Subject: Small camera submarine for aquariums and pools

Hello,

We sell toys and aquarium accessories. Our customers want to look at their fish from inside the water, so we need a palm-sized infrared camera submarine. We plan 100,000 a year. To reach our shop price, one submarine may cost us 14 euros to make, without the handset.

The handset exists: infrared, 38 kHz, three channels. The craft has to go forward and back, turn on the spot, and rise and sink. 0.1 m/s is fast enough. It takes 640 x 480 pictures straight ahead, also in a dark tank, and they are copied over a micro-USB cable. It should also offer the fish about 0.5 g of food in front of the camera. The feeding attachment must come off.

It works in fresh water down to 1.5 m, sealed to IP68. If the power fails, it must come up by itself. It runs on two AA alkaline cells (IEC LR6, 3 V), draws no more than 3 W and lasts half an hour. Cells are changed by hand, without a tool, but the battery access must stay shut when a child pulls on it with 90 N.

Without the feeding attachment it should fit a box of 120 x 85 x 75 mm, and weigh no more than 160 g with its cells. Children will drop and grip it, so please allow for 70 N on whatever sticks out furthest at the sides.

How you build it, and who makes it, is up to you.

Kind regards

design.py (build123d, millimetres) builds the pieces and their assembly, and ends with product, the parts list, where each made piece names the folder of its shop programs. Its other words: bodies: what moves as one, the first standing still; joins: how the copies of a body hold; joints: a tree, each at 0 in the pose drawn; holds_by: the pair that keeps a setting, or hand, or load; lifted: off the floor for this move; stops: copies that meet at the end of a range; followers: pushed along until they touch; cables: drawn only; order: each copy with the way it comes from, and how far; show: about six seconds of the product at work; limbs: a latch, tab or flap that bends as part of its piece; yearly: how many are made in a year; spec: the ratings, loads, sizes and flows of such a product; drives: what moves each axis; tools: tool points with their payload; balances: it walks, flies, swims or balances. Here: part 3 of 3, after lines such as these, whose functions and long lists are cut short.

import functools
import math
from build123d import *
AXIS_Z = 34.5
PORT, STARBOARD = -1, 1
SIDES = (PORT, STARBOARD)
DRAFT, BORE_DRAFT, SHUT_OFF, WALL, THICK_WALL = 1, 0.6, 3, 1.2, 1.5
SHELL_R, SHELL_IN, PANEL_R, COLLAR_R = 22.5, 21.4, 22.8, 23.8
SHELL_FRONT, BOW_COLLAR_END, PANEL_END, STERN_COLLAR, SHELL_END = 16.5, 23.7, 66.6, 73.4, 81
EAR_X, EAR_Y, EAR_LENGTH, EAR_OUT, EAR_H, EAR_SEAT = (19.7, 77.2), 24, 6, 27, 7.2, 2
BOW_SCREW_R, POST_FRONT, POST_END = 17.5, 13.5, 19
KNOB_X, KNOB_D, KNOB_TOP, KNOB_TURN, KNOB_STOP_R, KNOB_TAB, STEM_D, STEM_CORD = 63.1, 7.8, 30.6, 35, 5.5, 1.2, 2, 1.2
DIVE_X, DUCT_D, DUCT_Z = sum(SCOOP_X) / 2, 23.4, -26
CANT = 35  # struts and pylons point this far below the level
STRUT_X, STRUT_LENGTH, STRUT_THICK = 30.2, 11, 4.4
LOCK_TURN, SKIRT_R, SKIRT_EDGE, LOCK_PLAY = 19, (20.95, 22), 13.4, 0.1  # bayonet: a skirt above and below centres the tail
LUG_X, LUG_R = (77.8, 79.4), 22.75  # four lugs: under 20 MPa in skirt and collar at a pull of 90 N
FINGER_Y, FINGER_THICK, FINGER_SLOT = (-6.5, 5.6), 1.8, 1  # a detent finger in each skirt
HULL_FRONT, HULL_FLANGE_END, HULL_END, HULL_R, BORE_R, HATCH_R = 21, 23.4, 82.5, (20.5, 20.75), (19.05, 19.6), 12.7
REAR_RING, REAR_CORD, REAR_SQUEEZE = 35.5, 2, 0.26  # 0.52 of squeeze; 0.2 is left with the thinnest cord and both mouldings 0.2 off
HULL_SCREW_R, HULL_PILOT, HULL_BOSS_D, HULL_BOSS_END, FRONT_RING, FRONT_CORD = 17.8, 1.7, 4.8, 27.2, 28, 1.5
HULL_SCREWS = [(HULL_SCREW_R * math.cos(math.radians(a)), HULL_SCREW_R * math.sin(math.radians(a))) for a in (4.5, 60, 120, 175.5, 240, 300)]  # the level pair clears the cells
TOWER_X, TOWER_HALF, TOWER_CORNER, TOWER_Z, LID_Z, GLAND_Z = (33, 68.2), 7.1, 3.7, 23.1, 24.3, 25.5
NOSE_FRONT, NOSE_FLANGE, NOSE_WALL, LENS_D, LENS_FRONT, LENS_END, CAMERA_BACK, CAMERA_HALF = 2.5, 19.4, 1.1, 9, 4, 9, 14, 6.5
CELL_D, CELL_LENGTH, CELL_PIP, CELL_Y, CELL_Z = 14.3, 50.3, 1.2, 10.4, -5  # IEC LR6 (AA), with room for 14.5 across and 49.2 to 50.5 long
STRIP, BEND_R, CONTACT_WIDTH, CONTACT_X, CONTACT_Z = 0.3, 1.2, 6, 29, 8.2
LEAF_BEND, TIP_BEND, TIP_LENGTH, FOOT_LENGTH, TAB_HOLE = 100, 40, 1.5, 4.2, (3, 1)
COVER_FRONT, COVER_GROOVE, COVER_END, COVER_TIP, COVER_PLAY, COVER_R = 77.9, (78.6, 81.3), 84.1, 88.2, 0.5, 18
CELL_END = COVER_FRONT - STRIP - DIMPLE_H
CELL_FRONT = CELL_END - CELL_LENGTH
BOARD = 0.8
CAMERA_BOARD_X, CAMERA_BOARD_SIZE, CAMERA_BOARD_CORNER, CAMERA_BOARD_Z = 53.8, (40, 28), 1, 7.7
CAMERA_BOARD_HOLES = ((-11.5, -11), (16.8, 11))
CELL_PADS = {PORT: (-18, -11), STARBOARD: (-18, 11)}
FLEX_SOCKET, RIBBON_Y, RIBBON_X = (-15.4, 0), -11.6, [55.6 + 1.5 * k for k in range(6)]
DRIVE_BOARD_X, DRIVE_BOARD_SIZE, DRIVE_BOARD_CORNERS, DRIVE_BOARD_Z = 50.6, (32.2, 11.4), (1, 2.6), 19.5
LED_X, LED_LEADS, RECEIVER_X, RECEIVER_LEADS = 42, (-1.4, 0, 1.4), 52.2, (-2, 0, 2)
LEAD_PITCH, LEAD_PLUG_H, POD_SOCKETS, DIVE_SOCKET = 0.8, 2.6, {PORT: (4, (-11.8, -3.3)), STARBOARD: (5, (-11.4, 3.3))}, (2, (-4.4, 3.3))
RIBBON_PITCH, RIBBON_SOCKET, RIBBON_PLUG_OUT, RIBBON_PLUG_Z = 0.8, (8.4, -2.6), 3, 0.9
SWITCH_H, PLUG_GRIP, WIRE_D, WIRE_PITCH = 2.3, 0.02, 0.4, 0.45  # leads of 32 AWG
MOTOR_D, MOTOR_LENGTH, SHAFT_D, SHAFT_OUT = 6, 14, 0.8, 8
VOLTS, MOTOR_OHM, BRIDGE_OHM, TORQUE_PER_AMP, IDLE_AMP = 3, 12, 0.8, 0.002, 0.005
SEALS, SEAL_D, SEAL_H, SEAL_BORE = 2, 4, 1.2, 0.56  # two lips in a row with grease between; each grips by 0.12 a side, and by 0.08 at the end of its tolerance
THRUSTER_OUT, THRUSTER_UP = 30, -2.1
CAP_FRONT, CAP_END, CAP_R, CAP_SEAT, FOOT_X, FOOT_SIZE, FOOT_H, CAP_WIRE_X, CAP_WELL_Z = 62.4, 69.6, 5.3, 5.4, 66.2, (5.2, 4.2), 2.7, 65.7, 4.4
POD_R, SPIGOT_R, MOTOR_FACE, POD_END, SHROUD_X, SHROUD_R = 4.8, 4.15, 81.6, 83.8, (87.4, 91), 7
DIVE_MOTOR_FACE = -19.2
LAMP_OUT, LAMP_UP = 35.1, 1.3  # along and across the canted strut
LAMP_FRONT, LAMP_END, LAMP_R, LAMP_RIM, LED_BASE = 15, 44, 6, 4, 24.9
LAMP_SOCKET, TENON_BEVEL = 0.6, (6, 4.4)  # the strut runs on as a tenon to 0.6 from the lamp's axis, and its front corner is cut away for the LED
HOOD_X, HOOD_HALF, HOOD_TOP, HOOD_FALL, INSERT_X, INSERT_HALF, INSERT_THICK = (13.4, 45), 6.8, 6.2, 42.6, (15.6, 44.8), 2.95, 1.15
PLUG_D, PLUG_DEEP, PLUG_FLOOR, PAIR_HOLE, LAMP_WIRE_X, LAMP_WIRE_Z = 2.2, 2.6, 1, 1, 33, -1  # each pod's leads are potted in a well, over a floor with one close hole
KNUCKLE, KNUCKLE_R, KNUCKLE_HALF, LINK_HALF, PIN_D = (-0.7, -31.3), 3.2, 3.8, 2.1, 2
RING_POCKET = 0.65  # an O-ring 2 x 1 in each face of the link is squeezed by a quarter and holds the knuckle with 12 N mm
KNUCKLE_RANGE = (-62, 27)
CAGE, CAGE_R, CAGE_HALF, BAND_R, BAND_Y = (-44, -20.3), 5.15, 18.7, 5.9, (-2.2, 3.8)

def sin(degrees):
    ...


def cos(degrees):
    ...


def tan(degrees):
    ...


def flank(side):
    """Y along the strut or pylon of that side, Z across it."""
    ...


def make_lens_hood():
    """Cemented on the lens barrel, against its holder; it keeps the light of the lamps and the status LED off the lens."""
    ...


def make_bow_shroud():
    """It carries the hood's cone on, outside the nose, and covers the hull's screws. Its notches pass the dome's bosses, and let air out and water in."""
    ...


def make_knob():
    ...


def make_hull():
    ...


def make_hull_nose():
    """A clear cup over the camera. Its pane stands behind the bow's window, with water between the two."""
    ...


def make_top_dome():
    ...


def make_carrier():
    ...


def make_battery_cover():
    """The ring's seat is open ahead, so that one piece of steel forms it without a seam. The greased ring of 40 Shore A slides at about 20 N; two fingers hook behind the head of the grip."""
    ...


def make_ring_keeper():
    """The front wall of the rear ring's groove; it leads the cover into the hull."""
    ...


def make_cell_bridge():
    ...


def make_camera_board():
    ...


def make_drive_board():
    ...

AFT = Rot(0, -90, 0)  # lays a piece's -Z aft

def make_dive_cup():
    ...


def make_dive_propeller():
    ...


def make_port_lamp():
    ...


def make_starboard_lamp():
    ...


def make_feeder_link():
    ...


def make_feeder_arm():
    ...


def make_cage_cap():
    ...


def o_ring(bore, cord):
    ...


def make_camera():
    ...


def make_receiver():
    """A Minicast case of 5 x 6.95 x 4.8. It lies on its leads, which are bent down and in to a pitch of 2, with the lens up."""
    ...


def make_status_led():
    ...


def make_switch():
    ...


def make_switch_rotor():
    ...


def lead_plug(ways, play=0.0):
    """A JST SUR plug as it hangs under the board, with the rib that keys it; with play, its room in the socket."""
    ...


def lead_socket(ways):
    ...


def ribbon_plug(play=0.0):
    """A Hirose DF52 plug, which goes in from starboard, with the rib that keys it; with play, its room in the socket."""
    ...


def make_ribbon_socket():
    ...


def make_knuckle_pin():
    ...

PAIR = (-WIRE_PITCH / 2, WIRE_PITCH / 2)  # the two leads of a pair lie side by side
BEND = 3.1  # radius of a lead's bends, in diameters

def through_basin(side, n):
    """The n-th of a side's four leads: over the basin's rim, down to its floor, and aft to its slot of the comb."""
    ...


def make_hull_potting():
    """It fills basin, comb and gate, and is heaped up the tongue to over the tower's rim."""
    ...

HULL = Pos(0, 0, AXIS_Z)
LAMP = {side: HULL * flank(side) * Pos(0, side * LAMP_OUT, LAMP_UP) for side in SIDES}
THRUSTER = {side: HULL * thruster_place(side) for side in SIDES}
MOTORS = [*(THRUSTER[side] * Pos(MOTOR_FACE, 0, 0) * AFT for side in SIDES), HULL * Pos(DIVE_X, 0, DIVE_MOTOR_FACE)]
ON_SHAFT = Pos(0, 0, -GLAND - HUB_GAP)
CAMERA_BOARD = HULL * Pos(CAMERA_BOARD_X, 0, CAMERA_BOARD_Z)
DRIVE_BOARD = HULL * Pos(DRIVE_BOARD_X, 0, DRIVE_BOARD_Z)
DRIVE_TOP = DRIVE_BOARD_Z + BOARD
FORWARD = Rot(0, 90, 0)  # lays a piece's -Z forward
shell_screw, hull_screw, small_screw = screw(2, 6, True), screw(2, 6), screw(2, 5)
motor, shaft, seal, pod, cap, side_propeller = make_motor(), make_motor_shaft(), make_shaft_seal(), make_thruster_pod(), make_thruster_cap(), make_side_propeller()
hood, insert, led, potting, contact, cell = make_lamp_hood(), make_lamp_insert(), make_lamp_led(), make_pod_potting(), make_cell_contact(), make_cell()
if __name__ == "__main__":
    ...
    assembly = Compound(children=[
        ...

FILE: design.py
        *[HULL * Pos(x, side * EAR_Y, EAR_SEAT) * shell_screw for x in EAR_X for side in SIDES],  # Shell screw
        *[HULL * Pos(POST_FRONT - WALL, 0, up * BOW_SCREW_R) * AFT * shell_screw for up in (1, -1)],  # Shell screw
        HULL * make_hull(),  # Hull-1
        HULL * make_hull_nose(),  # Hull nose-1
        HULL * Pos(HULL_FRONT + 0.575, 0, 0) * AFT * o_ring(FRONT_RING, FRONT_CORD),  # Front ring-1
        *[HULL * Pos(NOSE_FLANGE, y, z) * AFT * hull_screw for y, z in HULL_SCREWS],  # Hull screw
        HULL * make_camera(),  # Camera-1
        HULL * make_lens_hood(),  # Lens hood-1
        HULL * make_bow_shroud(),  # Bow shroud-1
        HULL * make_top_dome(),  # Top dome-1
        HULL * make_hull_potting(),  # Hull potting-1
        HULL * Pos(KNOB_X, 0, 0) * make_knob(),  # Knob-1
        HULL * Pos(KNOB_X, 0, GLAND_Z - 0.9) * o_ring(STEM_D, STEM_CORD),  # Knob ring-1
        DRIVE_BOARD * make_drive_board(),  # Drive board-1
        HULL * Pos(KNOB_X, 0, DRIVE_TOP) * make_switch(),  # Switch-1
        HULL * Pos(KNOB_X, 0, DRIVE_TOP) * make_switch_rotor(),  # Switch rotor-1
        HULL * Pos(RECEIVER_X, 0, DRIVE_TOP) * make_receiver(),  # Infrared receiver-1
        HULL * Pos(LED_X, 0, DRIVE_TOP) * make_status_led(),  # Status LED-1
        DRIVE_BOARD * Pos(POD_SOCKETS[PORT][1]) * lead_socket(POD_SOCKETS[PORT][0]),  # Port socket-1
        DRIVE_BOARD * Pos(POD_SOCKETS[PORT][1]) * lead_plug(POD_SOCKETS[PORT][0]),  # Port plug-1
        DRIVE_BOARD * Pos(POD_SOCKETS[STARBOARD][1]) * lead_socket(POD_SOCKETS[STARBOARD][0]),  # Starboard socket-1
        DRIVE_BOARD * Pos(POD_SOCKETS[STARBOARD][1]) * lead_plug(POD_SOCKETS[STARBOARD][0]),  # Starboard plug-1
        DRIVE_BOARD * Pos(DIVE_SOCKET[1]) * lead_socket(DIVE_SOCKET[0]),  # Dive socket-1
        DRIVE_BOARD * Pos(DIVE_SOCKET[1]) * lead_plug(DIVE_SOCKET[0]),  # Dive plug-1
        DRIVE_BOARD * Pos(RIBBON_SOCKET) * make_ribbon_socket(),  # Ribbon socket-1
        DRIVE_BOARD * Pos(RIBBON_SOCKET) * ribbon_plug(),  # Ribbon plug-1
        HULL * make_carrier(),  # Carrier-1
        CAMERA_BOARD * make_camera_board(),  # Camera board-1
        *[HULL * Pos(CONTACT_X, side * CELL_Y, CONTACT_Z) * contact for side in SIDES],  # Cell contact
        *[HULL * Pos(CONTACT_X, side * CELL_Y, CONTACT_Z + STRIP) * small_screw for side in SIDES],  # Small screw
        *[CAMERA_BOARD * Pos(x, y, BOARD) * small_screw for x, y in CAMERA_BOARD_HOLES],  # Small screw
        HULL * Pos(COVER_FRONT - STRIP, 0, CELL_Z) * AFT * small_screw,  # Small screw-5
        HULL * Pos(CELL_END, -CELL_Y, CELL_Z) * AFT * cell,  # Cell-1
        HULL * Pos(CELL_FRONT, CELL_Y, CELL_Z) * FORWARD * cell,  # Cell-2

        HULL * make_battery_cover(),  # Battery cover-1
        HULL * Plane((COVER_FRONT, 0, CELL_Z), x_dir=(0, 1, 0), z_dir=(-1, 0, 0)).location * make_cell_bridge(),  # Cell bridge-1
        HULL * Pos(sum(COVER_GROOVE) / 2, 0, 0) * AFT * o_ring(REAR_RING, REAR_CORD),  # Rear ring-1
        HULL * make_ring_keeper(),  # Ring keeper-1
        *[place * motor for place in MOTORS],  # Motor
        *[place * shaft for place in MOTORS],  # Motor shaft
        *[place * Pos(0, 0, -k * SEAL_H) * seal for place in MOTORS for k in range(SEALS)],  # Shaft seal
        *[place * ON_SHAFT * side_propeller for place in MOTORS[:2]],  # Side propeller
        MOTORS[2] * make_dive_cup(),  # Dive cup-1
        MOTORS[2] * ON_SHAFT * make_dive_propeller(),  # Dive propeller-1
        *[THRUSTER[side] * pod for side in SIDES],  # Thruster pod
        *[THRUSTER[side] * cap for side in SIDES],  # Thruster cap
        *[THRUSTER[side] * Pos(CAP_WIRE_X, 0, CAP_WELL_Z) * potting for side in SIDES],  # Pod potting
        LAMP[PORT] * make_port_lamp(),  # Port lamp-1
        LAMP[STARBOARD] * make_starboard_lamp(),  # Starboard lamp-1
        *[LAMP[side] * hood for side in SIDES],  # Lamp hood
        *[LAMP[side] * Pos(0, 0, HOOD_TOP - INSERT_THICK) * insert for side in SIDES],  # Lamp insert
        *[LAMP[side] * Pos(LED_BASE, 0, 0) * AFT * Rot(0, 0, 90) * led for side in SIDES],  # Lamp LED
        *[LAMP[side] * Pos(LAMP_WIRE_X, -side * LAMP_SOCKET, LAMP_WIRE_Z) * Rot(-side * 90, 0, 0) * potting for side in SIDES],  # Pod potting
        HULL * make_feeder_link(),  # Feeder link-1
        HULL * make_feeder_arm(),  # Feeder arm-1
        HULL * make_cage_cap(),  # Cage cap-1
        HULL * Pos(KNUCKLE[0], 0, KNUCKLE[1]) * Rot(90, 0, 0) * make_knuckle_pin(),  # Knuckle pin-1
        *[HULL * Pos(KNUCKLE[0], side * (LINK_HALF + (0.1 - RING_POCKET) / 2), KNUCKLE[1]) * Rot(90, 0, 0) * o_ring(PIN_D, 1) for side in SIDES],  # Knuckle ring
    ])


def spot(place, *point):
    return (place * Pos(*point)).position


def way(place, *direction):
    return list(spot(place, *direction) - place.position)


def cable(finish, d, *corners):
    """A lead through the corners, each rounded to a little over three diameters."""
    through = [["hull", list(corners[0]), list((corners[1] - corners[0]).normalized())]]
    for a, b, c in zip(corners, corners[1:], corners[2:]):
        into, out = (b - a).normalized(), (c - b).normalized()
        turn = into.get_angle(out)
        if turn < 15:
            through.append(["hull", list(b), list((into + out).normalized())])
            continue
        reach = BEND * d * tan(turn / 2)
        for point, direction in ((b - into * reach, into), (b + out * reach, out)):
            if (point - Vector(through[-1][1])).length > 0.1:
                through.append(["hull", list(point), list(direction)])
    if (corners[-1] - Vector(through[-1][1])).length > 0.1:
        through.append(["hull", list(corners[-1]), list((corners[-1] - corners[-2]).normalized())])
    return {"d": d, "finish": finish, "through": through}


GAP_R = (HULL_R[1] + SHELL_IN) / 2  # the leads to the pods lie between hull and shell
LEAD_COLOURS = ("red plastic", "black plastic")


def on_hull(side, x, angle):
    """A point in the gap, at that angle off the top."""
    return spot(HULL, x, side * GAP_R * sin(angle), GAP_R * cos(angle))


def round_hull(side, x, a0, a1):
    steps = round((a1 - a0) / 10)
    return [on_hull(side, x, a0 + (a1 - a0) * k / steps) for k in range(steps + 1)]


def plug_way(socket, n):
    """Where the n-th lead leaves that plug."""
    ways, (x, y) = socket
    return DRIVE_BOARD_X + x + (n - (ways - 1) / 2) * LEAD_PITCH, y, DRIVE_BOARD_Z - LEAD_PLUG_H


def out_of_hull(side, n):
    """From the plug through a loop that lets the drive board be held 25 above the tower, and out through gate and basin."""
    (x, y, z), (rim, floor, before_gate) = plug_way(POD_SOCKETS[side], n), through_basin(side, n)
    (_, slot, low), lane, turn, under, behind = before_gate, side * (n + 0.5) * WIRE_PITCH, RIBBON_X[0] - 3, z - 3.6, TOWER_X[0] + WALL + 0.6 + 0.4 * PAIR[n % 2]
    loop = ((x, y, z), (x, y, under), (turn, lane, under), (turn, lane, low), (behind + 1.5, lane, low), (behind, slot, low))
    return [spot(HULL, *p) for p in (*loop, before_gate, floor, rim)]


def lamp_lead(side, k):
    x, z, start = LAMP_WIRE_X + PAIR[k], 2.5 * k - 1.25, through_basin(side, k)[0][0]
    groove, beyond = 90 + CANT - math.degrees(math.asin((LAMP_UP + LAMP_WIRE_Z - 1) / GAP_R)), side * (PLUG_DEEP + PLUG_FLOOR - LAMP_SOCKET + 1.25)
    in_lamp = ((x, -side * (LAMP_R + 1), LAMP_WIRE_Z), (x, beyond, LAMP_WIRE_Z), (LED_BASE + 4.4, beyond - side * 0.3, z), (LED_BASE + 3.6, 0, z))
    return cable(LEAD_COLOURS[k], WIRE_D, *out_of_hull(side, k), on_hull(side, start, 17), on_hull(side, start, 26 - k), *round_hull(side, x, 29 - k, groove), *[spot(LAMP[side], *p) for p in in_lamp])


def thruster_lead(side, k):
    """Aft beside the tower, under the deck."""
    x, lane, z, start = CAP_WIRE_X + PAIR[k], 22.6 - 1.3 * k, 1.6 * k - 0.8, through_basin(side, k + 2)[0][0]
    pylon = 90 + CANT - math.degrees(math.asin(THRUSTER_UP / GAP_R))
    return cable(LEAD_COLOURS[k], WIRE_D, *out_of_hull(side, k + 2), on_hull(side, start, lane), *round_hull(side, x, lane, pylon),
                 spot(THRUSTER[side], x, 0, z), spot(THRUSTER[side], MOTOR_FACE - MOTOR_LENGTH, 0, z))


def dive_lead(k):
    """Forward through the carrier's tunnel to the hatch, up past the roof, and by a loop to its plug."""
    (x, y, z), d = plug_way(DIVE_SOCKET, k), PAIR[k]
    front, turn, high, low = HULL_FLANGE_END + 1.6 + d, RIBBON_X[0] - 1.6, CAMERA_BOARD_Z + 4.3 - d, CELL_Z + 2 - d
    corners = ((x, y, z), (x, y, z - 1.9), (turn, 8 + d, z - 1.9), (turn, 8 + d, high), (front, 5.5, high), (front, 5.5, low), (front, d, low), (DIVE_X, d, low), (DIVE_X, d, DIVE_MOTOR_FACE + MOTOR_LENGTH))
    return cable(LEAD_COLOURS[k], WIRE_D, *[spot(HULL, *p) for p in corners])


def cell_lead(side):
    tab, pad, up = spot(HULL, CONTACT_X + TAB_HOLE[0], side * CELL_Y, CONTACT_Z + STRIP), spot(CAMERA_BOARD, *CELL_PADS[side], BOARD), Vector(0, 0, 2.4)
    return cable(LEAD_COLOURS[side > 0], 0.6, tab, tab + up, pad + up, pad)


def ribbon_way(n):
    """Its fold lets the plug be held 20 above the tower."""
    x0, x1 = RIBBON_X[n], DRIVE_BOARD_X + RIBBON_SOCKET[0] + (n - (len(RIBBON_X) - 1) / 2) * RIBBON_PITCH
    low, high, plug = CAMERA_BOARD_Z + BOARD, DRIVE_BOARD_Z - RIBBON_PLUG_Z, RIBBON_SOCKET[1] + RIBBON_PLUG_OUT
    corners = ((x0, RIBBON_Y, low), (x0, RIBBON_Y, low + 2.7), (x1, 11, low + 2.7), (x1, 11, high - 3.6), (x1, plug + 2.4, high), (x1, plug, high))
    return cable("grey plastic", 0.6, *[spot(HULL, *p) for p in corners])


def camera_flex():
    """Over the back of the bracket to its socket, which lies in the open until the carrier goes in."""
    x, z = CAMERA_BOARD_X + FLEX_SOCKET[0] - 4.4, CAMERA_BOARD_Z + BOARD + 0.7
    corners = ((CAMERA_BACK, 4.5), (HULL_FLANGE_END, 4.5), (HULL_FLANGE_END + 2, z), (x, z))
    return cable("amber plastic", 0.3, *[spot(HULL, u, 0, v) for u, v in corners])


def put(*copies, source=None, travel=0, **more):
    return {"put": list(copies), **({"from": list(source), "travel": travel} if source else {}), **more}


def copies(name, *numbers):
    return [f"{name}-{n}" for n in numbers]


AHEAD, ASTERN, ABOVE, BELOW = (-1, 0, 0), (1, 0, 0), (0, 0, 1), (0, 0, -1)


def motor_steps(n, source):
    """The seals are greased and threaded on the shaft in the open; the motor's face then pushes them into their pocket."""
    return {"group": f"motor {n}", "steps": [put(f"Motor-{n}", f"Motor shaft-{n}"), *[put(f"Shaft seal-{SEALS * (n - 1) + k + 1}", source=source, travel=10) for k in range(SEALS)]]}


def thruster_steps(side, n):
    return [motor_steps(n, ASTERN), {"group": f"thruster {n}", "steps": [
        put(f"Thruster pod-{n}"), put(f"@motor {n}", source=AHEAD, travel=25), put(f"Thruster cap-{n}", source=AHEAD, travel=8),
        put(f"Pod potting-{n}", in_place="poured"), put(f"Side propeller-{n}", source=ASTERN, travel=10)]},
        put(f"@thruster {n}", source=way(flank(side), 0, side, 0), travel=15)]


def lamp_steps(side, n, body):
    up = way(flank(side), 0, 0, 1)
    return [{"group": f"lamp {n}", "steps": [
        put(body), put(f"Lamp LED-{n}", source=up, travel=10), put(f"Pod potting-{n + 2}", in_place="poured"), put(f"Lamp hood-{n}", source=up, travel=8), put(f"Lamp insert-{n}", source=up, travel=4)]},
        put(f"@lamp {n}", source=way(flank(side), 0, side, 0), travel=15)]


YELLOW, BLACK, DARK = "#f5c211 plastic", "#26262a plastic", "#3b3a35 plastic"


def made(name, material, finish, **more):
    return {name: {"folder": name.lower().replace(" ", "_"), "material": material, "finish": finish, **more}}


def bought(name, what, finish, grams, **more):
    return {name: {"bought": what, "finish": finish, "grams": grams, **more}}


def motor_torque(rpm):
    """N m at the shaft, at that speed, on fresh cells and through the transistor bridge."""
    amps = (VOLTS - TORQUE_PER_AMP * rpm * math.pi / 30) / (MOTOR_OHM + BRIDGE_OHM)
    return round(TORQUE_PER_AMP * (amps - IDLE_AMP), 5)


MOTOR = "coreless DC motor 6 x 14, 3 V, 12 ohm, 0.25 A stalled, plain polished 0.8 mm shaft"
PLUGS = ("Port", "Starboard", "Dive", "Ribbon")
SWITCH = "rotary on-off switch 5 x 4.5, 6 V 1.5 A, with detent and end stops"
product = {
    "name": "Infrared camera submarine",
    "yearly": 100000,
    "pieces": {
        **made("Lower shell", "ABS", YELLOW), **made("Upper shell", "ABS", YELLOW), **made("Tail", "ABS", YELLOW),
        **made("Dive guard", "ABS", YELLOW), **made("Knob", "ABS", YELLOW), **made("Lamp insert", "HIPS", YELLOW),
        **made("Bow dome", "PC", "clear"), **made("Hull", "PC", BLACK), **made("Hull nose", "PC", "clear"), **made("Top dome", "PC", "clear"),
        **made("Port lamp", "PC", "clear"), **made("Starboard lamp", "PC", "clear"), **made("Lamp hood", "PC", "clear"),
        **made("Carrier", "ABS", BLACK), **made("Battery cover", "ABS", YELLOW), **made("Ring keeper", "ABS", YELLOW),
        **made("Lens hood", "ABS", BLACK), **made("Bow shroud", "PP", BLACK),
        **made("Thruster pod", "ABS", BLACK), **made("Thruster cap", "ABS", BLACK), **made("Dive cup", "ABS", BLACK),
        **made("Side propeller", "PP", BLACK), **made("Dive propeller", "PP", BLACK),
        **made("Feeder link", "acetal (POM)", DARK), **made("Feeder arm", "PP", DARK), **made("Cage cap", "PP", DARK),
        **made("Cell contact", "stainless spring steel 301", "nickel", flexible=True), **made("Cell bridge", "steel DC01", "nickel"),
        **made("Camera board", "FR4", "green plastic"), **made("Drive board", "FR4", "green plastic"),
        **bought("Shell screw", "thread-forming pan head screw 2 x 6, triangular recess 2.0, stainless", "stainless steel", 0.25, material="stainless steel 304",
                 threads=[{"male": True, "d": 2, "pitch": -0.9, "from": [0, 0, 0], "to": [0, 0, -6]}]),
        "Hull screw": {"bought": "TAPPING 2x6", "finish": "blackened steel", "material": "stainless steel 304"},
        "Small screw": {"bought": "TAPPING 2x5"},
        "Front ring": {"bought": f"ORING {FRONT_RING}x{FRONT_CORD}", "material": "silicone", "finish": "black rubber"},
        "Rear ring": {"bought": f"ORING {REAR_RING}x{REAR_CORD}", "material": "silicone", "finish": "white rubber"},
        "Knob ring": {"bought": f"ORING {STEM_D}x{STEM_CORD}", "material": "silicone", "finish": "white rubber"},
        "Knuckle ring": {"bought": f"ORING {PIN_D}x1", "material": "silicone", "finish": "black rubber"},
        "Cell": {"bought": "CELL AA", "grams": 23},
        "Lamp LED": {"bought": "LED 5", "finish": "white plastic"},
        **bought("Motor", MOTOR, "steel", 1.65), **bought("Motor shaft", MOTOR, "steel", 0.07),
        **bought("Shaft seal", "greased NBR lip seal 0.8 x 4 x 1.2, 40 Shore A", "black rubber", 0.02, material="rubber NBR"),
        **bought("Switch", SWITCH, BLACK, 0.1), **bought("Switch rotor", SWITCH, "white plastic", 0.02),
        **bought("Camera", "camera module 640 x 480, fixed focus, 3.3 V 0.1 W, with flex cable", "black plastic", 1.5),
        **bought("Infrared receiver", "infrared receiver 38 kHz, 2.5 to 5.5 V", "black plastic", 0.3),
        **bought("Status LED", "red and green LED 3 mm, common cathode, 2 V 10 mA", "white plastic", 0.1),
        **bought("Hull potting", "thixotropic epoxy potting compound", "clear", 0.36, material="resin"),
        **bought("Pod potting", "thixotropic epoxy potting compound", "clear", 0.01, material="resin"),
        **bought("Port socket", "JST BM04B-SURS-TF header, 4 ways, 0.5 A", "white plastic", 0.03), **bought("Port plug", "JST 04SUR-32S plug, 4 ways, 0.5 A", "white plastic", 0.02),
        **bought("Starboard socket", "JST BM05B-SURS-TF header, 5 ways, 0.5 A", "white plastic", 0.03), **bought("Starboard plug", "JST 05SUR-32S plug, 5 ways, 0.5 A", "white plastic", 0.02),
        **bought("Dive socket", "JST BM02B-SURS-TF header, 2 ways, 0.5 A", "white plastic", 0.02), **bought("Dive plug", "JST 02SUR-32S plug, 2 ways, 0.5 A", "white plastic", 0.01),
        **bought("Ribbon socket", "Hirose DF52-6S-0.8H header, 6 ways, 1.5 A", "white plastic", 0.06), **bought("Ribbon plug", "Hirose DF52-6P-0.8C plug, 6 ways, 1.5 A", "white plastic", 0.03),
        **bought("Knuckle pin", "knurled pin 2 x 7, knurl 2.15, stainless, blackened", "blackened steel", 0.17, material="stainless steel 304"),
    },
    "bodies": {
        "hull": ["Lower shell-1"],
        "port propeller": ["Motor shaft-1", "Side propeller-1"],
        "starboard propeller": ["Motor shaft-2", "Side propeller-2"],
        "dive propeller": ["Motor shaft-3", "Dive propeller-1"],
        "knob": ["Knob-1", "Switch rotor-1"],
        "feeder arm": ["Feeder arm-1", "Cage cap-1", "Knuckle pin-1"],
        "tail": ["Tail-1"],
    },
    "joins": [
        ["Top dome-1", "Hull-1", "glue"], ["Hull potting-1", "Hull-1", "glue"], ["Hull potting-1", "Top dome-1", "glue"], ["Dive cup-1", "Hull-1", "glue"], ["Camera-1", "Carrier-1", "glue"],
        ["Drive board-1", "Hull-1", "glue"], ["Ring keeper-1", "Battery cover-1", "glue"], ["Lens hood-1", "Camera-1", "glue"], ["Bow shroud-1", "Hull nose-1", "press"],
        ["Switch-1", "Drive board-1", "solder"], ["Infrared receiver-1", "Drive board-1", "solder"], ["Status LED-1", "Drive board-1", "solder"],
        *[join for name in PLUGS for join in ([f"{name} socket-1", "Drive board-1", "solder"], [f"{name} plug-1", f"{name} socket-1", "press"])],
        ["Motor-3", "Dive cup-1", "glue"], ["Dive propeller-1", "Motor shaft-3", "press"], ["Dive guard-1", "Lower shell-1", "snap"],
        ["Feeder link-1", "Bow dome-1", "snap"], ["Cage cap-1", "Feeder arm-1", "snap"], ["Knuckle pin-1", "Feeder arm-1", "press"],
        *[join for n, lamp in ((1, "Port lamp-1"), (2, "Starboard lamp-1")) for join in (
            [f"Motor-{n}", f"Thruster pod-{n}", "glue"], [f"Side propeller-{n}", f"Motor shaft-{n}", "press"], [f"Thruster pod-{n}", f"Thruster cap-{n}", "glue"],
            [f"Thruster cap-{n}", "Lower shell-1", "glue"], [f"Thruster pod-{n}", "Lower shell-1", "glue"], [f"Pod potting-{n}", f"Thruster cap-{n}", "glue"],
            [lamp, "Lower shell-1", "glue"], [f"Lamp hood-{n}", lamp, "glue"], [f"Lamp insert-{n}", f"Lamp hood-{n}", "glue"], [f"Pod potting-{n + 2}", lamp, "glue"])],
    ],
    "joints": [
        *[{"name": name, "type": "hinge", "on": "hull", "moves": name, "at": list(place.position), "axis": way(place, 0, 0, -1)}
          for name, place in zip(("port propeller", "starboard propeller", "dive propeller"), MOTORS)],
        {"name": "power knob", "type": "hinge", "on": "hull", "moves": "knob", "at": [KNOB_X, 0, AXIS_Z + LID_Z], "axis": [0, 0, 1], "range": [-KNOB_TURN, KNOB_TURN], "holds_by": ["Switch rotor-1", "Switch-1"]},
        {"name": "feeder knuckle", "type": "hinge", "on": "hull", "moves": "feeder arm", "at": [KNUCKLE[0], 0, AXIS_Z + KNUCKLE[1]], "axis": [0, 1, 0], "range": list(KNUCKLE_RANGE),
         "holds_by": ["Knuckle ring-1", "Feeder arm-1"], "lifted": True},
        # At the end of its turn the tail pulls off astern, and the battery cover and the cells follow by hand; only the turn is a joint
        {"name": "tail lock", "type": "hinge", "on": "hull", "moves": "tail", "at": [SHELL_END, 0, AXIS_Z], "axis": [1, 0, 0], "range": [0, LOCK_TURN], "holds_by": ["Tail-1", "Upper shell-1"]},
    ],
    "limbs": [{"name": name, "of": "Tail-1", "box": [[LUG_X[0] - 1, up * FINGER_Y[0], up * 19], [LUG_X[0] + FINGER_THICK + FINGER_SLOT / 2, up * (FINGER_Y[1] + FINGER_SLOT / 2), up * 23]][::up],
               "at": [LUG_X[0] + FINGER_THICK / 2, up * FINGER_Y[0], up * SHELL_IN], "axis": [0, 0, -up], "range": [0, 2.8]} for name, up in (("upper detent", 1), ("lower detent", -1))],
    "followers": [{"joint": f"{half.lower()} detent", "between": [f"{half.lower()} detent", f"{half} shell-1"], "toward": -1} for half in ("Upper", "Lower")],
    "stops": [
        *[{"joint": "power knob", "at": side * KNOB_TURN, "between": ["Knob-1", "Top dome-1"]} for side in SIDES],
        *[{"joint": "feeder knuckle", "at": end, "between": ["Feeder arm-1", "Feeder link-1"]} for end in KNUCKLE_RANGE],
        *[{"joint": "tail lock", "at": end, "between": ["Tail-1", "Upper shell-1"]} for end in (0, LOCK_TURN)],
    ],
    # Direct drives, each rated at what its motor gives at its speed; the peak is the stall, 0.46 mN m. In water a side propeller gives about 20 mN at 9,500 rpm,
    # for which it and its seals take 0.08 of the motor's 0.15 mN m; the dive propeller gives about 33 mN at 4,200 rpm, with 0.27 of 0.32 mN m.
    "drives": [{"joint": name, "by": [f"Motor-{n}", f"Motor shaft-{n}"], "rated": motor_torque(rpm), "peak": motor_torque(0), "speed": 6 * rpm}
               for n, name, rpm in ((1, "port propeller", 9500), (2, "starboard propeller", 9500), (3, "dive propeller", 4200))],
    "tools": [{"on": "Feeder arm-1", "at": [CAGE[0], 0, AXIS_Z + CAGE[1]], "payload_kg": 0.0005}],
    # It swims level in fresh water: with leads, two ballast screws and cells of 23 g it displaces 145.3 cm3 and weighs 144.2 g, 2.4 below its centre of lift: 0.8 g of lift.
    # It is sold, and drawn, without ballast in it, and so floats with any alkaline cells (1.4 g of lift with cells of 24.5 g, 6.4 g with cells of 22 g). Each screw takes 1.8 g off,
    # which trims it to between 0.3 and 2.1 g, against a dive thrust of 3.4 g at 3 V and 2.3 g at 2.2 V. That leaves 1 g for heavy mouldings, and 3 g for light ones or trapped air.
    # The feeder's arm and cage are lighter than water and carry its link and pin, so that it hardly changes the trim.
    "balances": True,
    # Rails
    #   VBAT, 3 V, 1 A: two AA cells in series by the bridge; cell leads to the camera board, resettable fuse F1, transistor Q1 that blocks reversed cells, ribbon way 1 to the switch.
    #   VSW, 2 to 3 V, 1 A: behind the switch; it feeds the motors' bridges, and the camera board's converter by ribbon way 2. Way 3 is the return.
    #   VBUS, 4.4 to 5.25 V, 0.2 A: the USB socket; divider R1 and R4 tells the processor. It reaches neither the motors nor the cells.
    #   VSYS, 3.7 to 5 V, 0.2 A: from the camera board's step-up converter U4 by diode D1, or from VBUS by diode D2.
    #   +3V3, 0.2 A: regulator U5 on VSYS, for processor, memories and camera, and by ribbon way 6 for controller, receiver and lamps.
    # Loads
    #   Port and starboard motor 0.08 A each, dive motor 0.17 A, 0.23 A each when stalled: three bridges of transistors Q2 to Q13 on the drive board, a red and a black lead each, by the port, starboard and dive plug.
    #   Two lamps, 18 mA each: a resistor each and transistor Q1 of the drive board, a red and a black lead each, by the port and starboard plug.
    #   Infrared receiver (behind a filter of 100 ohm and 4.7 uF) and status LED: soldered to the drive board. Ribbon ways 4 and 5 carry the camera's key and busy.
    #   Camera: flex cable to the camera board. The micro-USB socket lies behind the battery cover; array U6 guards its data lines against static.
    #   There is no stop button: the knob cuts all drives, and the controller stops them after 60 s without a command.
    "cables": [
        *[lead(side, k) for lead in (lamp_lead, thruster_lead) for side in SIDES for k in (0, 1)],
        dive_lead(0), dive_lead(1), cell_lead(PORT), cell_lead(STARBOARD), *map(ribbon_way, range(len(RIBBON_X))), camera_flex(),
    ],
    "order": [
        put("Lower shell-1"),
        # Each pod is leak-tested before it is cemented on. Its leads go through the shell, and the four of a side are pressed into one plug
        *thruster_steps(PORT, 1), *thruster_steps(STARBOARD, 2),
        *lamp_steps(PORT, 1, "Port lamp-1"), *lamp_steps(STARBOARD, 2, "Starboard lamp-1"),
        {"group": "cell bay", "steps": [
            put("Carrier-1"), put(*copies("Cell contact", 1, 2), path=[[-3, 0, 0], [0, 0, 20]]), put("Camera board-1", path=[[0, 0, 1.5], [-2, 0, 0], [0, 0, 15]]), put(*copies("Small screw", 1, 2, 3, 4), source=ABOVE, travel=15),
            # The camera's flex is latched into its socket on the bench
            put("Camera-1", source=AHEAD, travel=6), put("Lens hood-1", source=AHEAD, travel=8)]},
        motor_steps(3, BELOW),
        {"group": "dive unit", "steps": [put("Dive cup-1"), put("@motor 3", source=ABOVE, travel=20), put("Dive propeller-1", source=BELOW, travel=8)]},
        # The dive motor's leads are laid through the empty hull first, from its hole to the hatch
        {"group": "inner hull", "steps": [
            put("Hull-1"), put("@cell bay", source=ASTERN, travel=82), put("@dive unit", source=BELOW, travel=20),
            put("Front ring-1", source=AHEAD, travel=5), put("Hull nose-1", source=AHEAD, travel=22), put(*copies("Hull screw", *range(1, 7)), source=AHEAD, travel=25)]},
        put("@inner hull", source=ABOVE, travel=35),
        {"group": "drive electronics", "steps": [
            put("Drive board-1"), put("Switch-1", "Switch rotor-1", source=ABOVE, travel=5), put("Infrared receiver-1", "Status LED-1", source=ABOVE, travel=5),
            put(*[f"{name} socket-1" for name in PLUGS], source=BELOW, travel=5),
            # The pods' leads are laid from above into channels, basin and comb; the four plugs go in while the board is held over the tower, and everything is run before the dome is cemented
            put(*[f"{name} plug-1" for name in PLUGS[:3]], source=BELOW, travel=5), put("Ribbon plug-1", source=(0, 1, 0), travel=6)]},
        # The board is bedded in neutral silicone, and the dome's dowels set it while that is wet
        put("@drive electronics", source=ABOVE, travel=10), put("Top dome-1", source=ABOVE, travel=14), put("Hull potting-1", in_place="poured"),
        put("Knob ring-1", source=ABOVE, travel=10), put("Knob-1", source=ABOVE, travel=12),
        # With every joint made, the hull is leak-tested at 30 kPa through a plug in its stern mouth
        put("Upper shell-1", source=ABOVE, travel=36), put(*copies("Shell screw", 1, 2, 3, 4), source=ABOVE, travel=30),
        put("Bow shroud-1", source=AHEAD, travel=18), put("Bow dome-1", source=AHEAD, travel=20), put(*copies("Shell screw", 5, 6), source=AHEAD, travel=20),
        put(*copies("Cell", 1, 2), source=ASTERN, travel=70),
        {"group": "cover", "steps": [put("Battery cover-1"), put("Cell bridge-1", source=AHEAD, travel=6), put("Small screw-5", source=AHEAD, travel=8), put("Rear ring-1", source=AHEAD, travel=12),
                                     put("Ring keeper-1", source=AHEAD, travel=10)]},
        put("@cover", source=ASTERN, travel=20),
        put("Tail-1", source=ASTERN, travel=15, turn={"at": [SHELL_END, 0, AXIS_Z], "axis": [1, 0, 0], "angle": LOCK_TURN}),
        put("Dive guard-1", source=BELOW, travel=8),
        {"group": "feeder", "steps": [
            put("Feeder link-1"), put("Knuckle ring-1", source=(0, -1, 0), travel=3), put("Knuckle ring-2", source=(0, 1, 0), travel=3), put("Feeder arm-1", source=BELOW, travel=10),
            put("Knuckle pin-1", source=(0, -1, 0), travel=10), put("Cage cap-1", source=(0, -1, 0), travel=6)]},
        put("@feeder", source=AHEAD, travel=12),
    ],
    "show": [
        {"move": {"power knob": -KNOB_TURN}, "seconds": 0.6}, {"light": True, "seconds": 0.4},
        {"move": {"feeder knuckle": -30}, "seconds": 0.7}, {"move": {"feeder knuckle": 20}, "seconds": 0.8},
        {"move": {"dive propeller": 1440}, "seconds": 1.2, "steady": True},
        {"move": {"port propeller": 1440, "starboard propeller": 1440, "dive propeller": 2520}, "seconds": 1.5, "steady": True},
        {"move": {"port propeller": 2520, "starboard propeller": 360}, "seconds": 1.1, "steady": True},
    ],
    "spec": {"size": [None, 75, 65], "grams": 140, "volts": VOLTS, "watts": 3, "ip": 68, "run_hours": 0.5,
             # A toy's abuse load, on the outer edge of a lamp
             "loads": [{"on": "Starboard lamp-1", "newtons": 70, "way": way(flank(STARBOARD), 0, 0, 1), "at": list(spot(LAMP[STARBOARD], STRUT_X, LAMP_R, 0))}]},
}
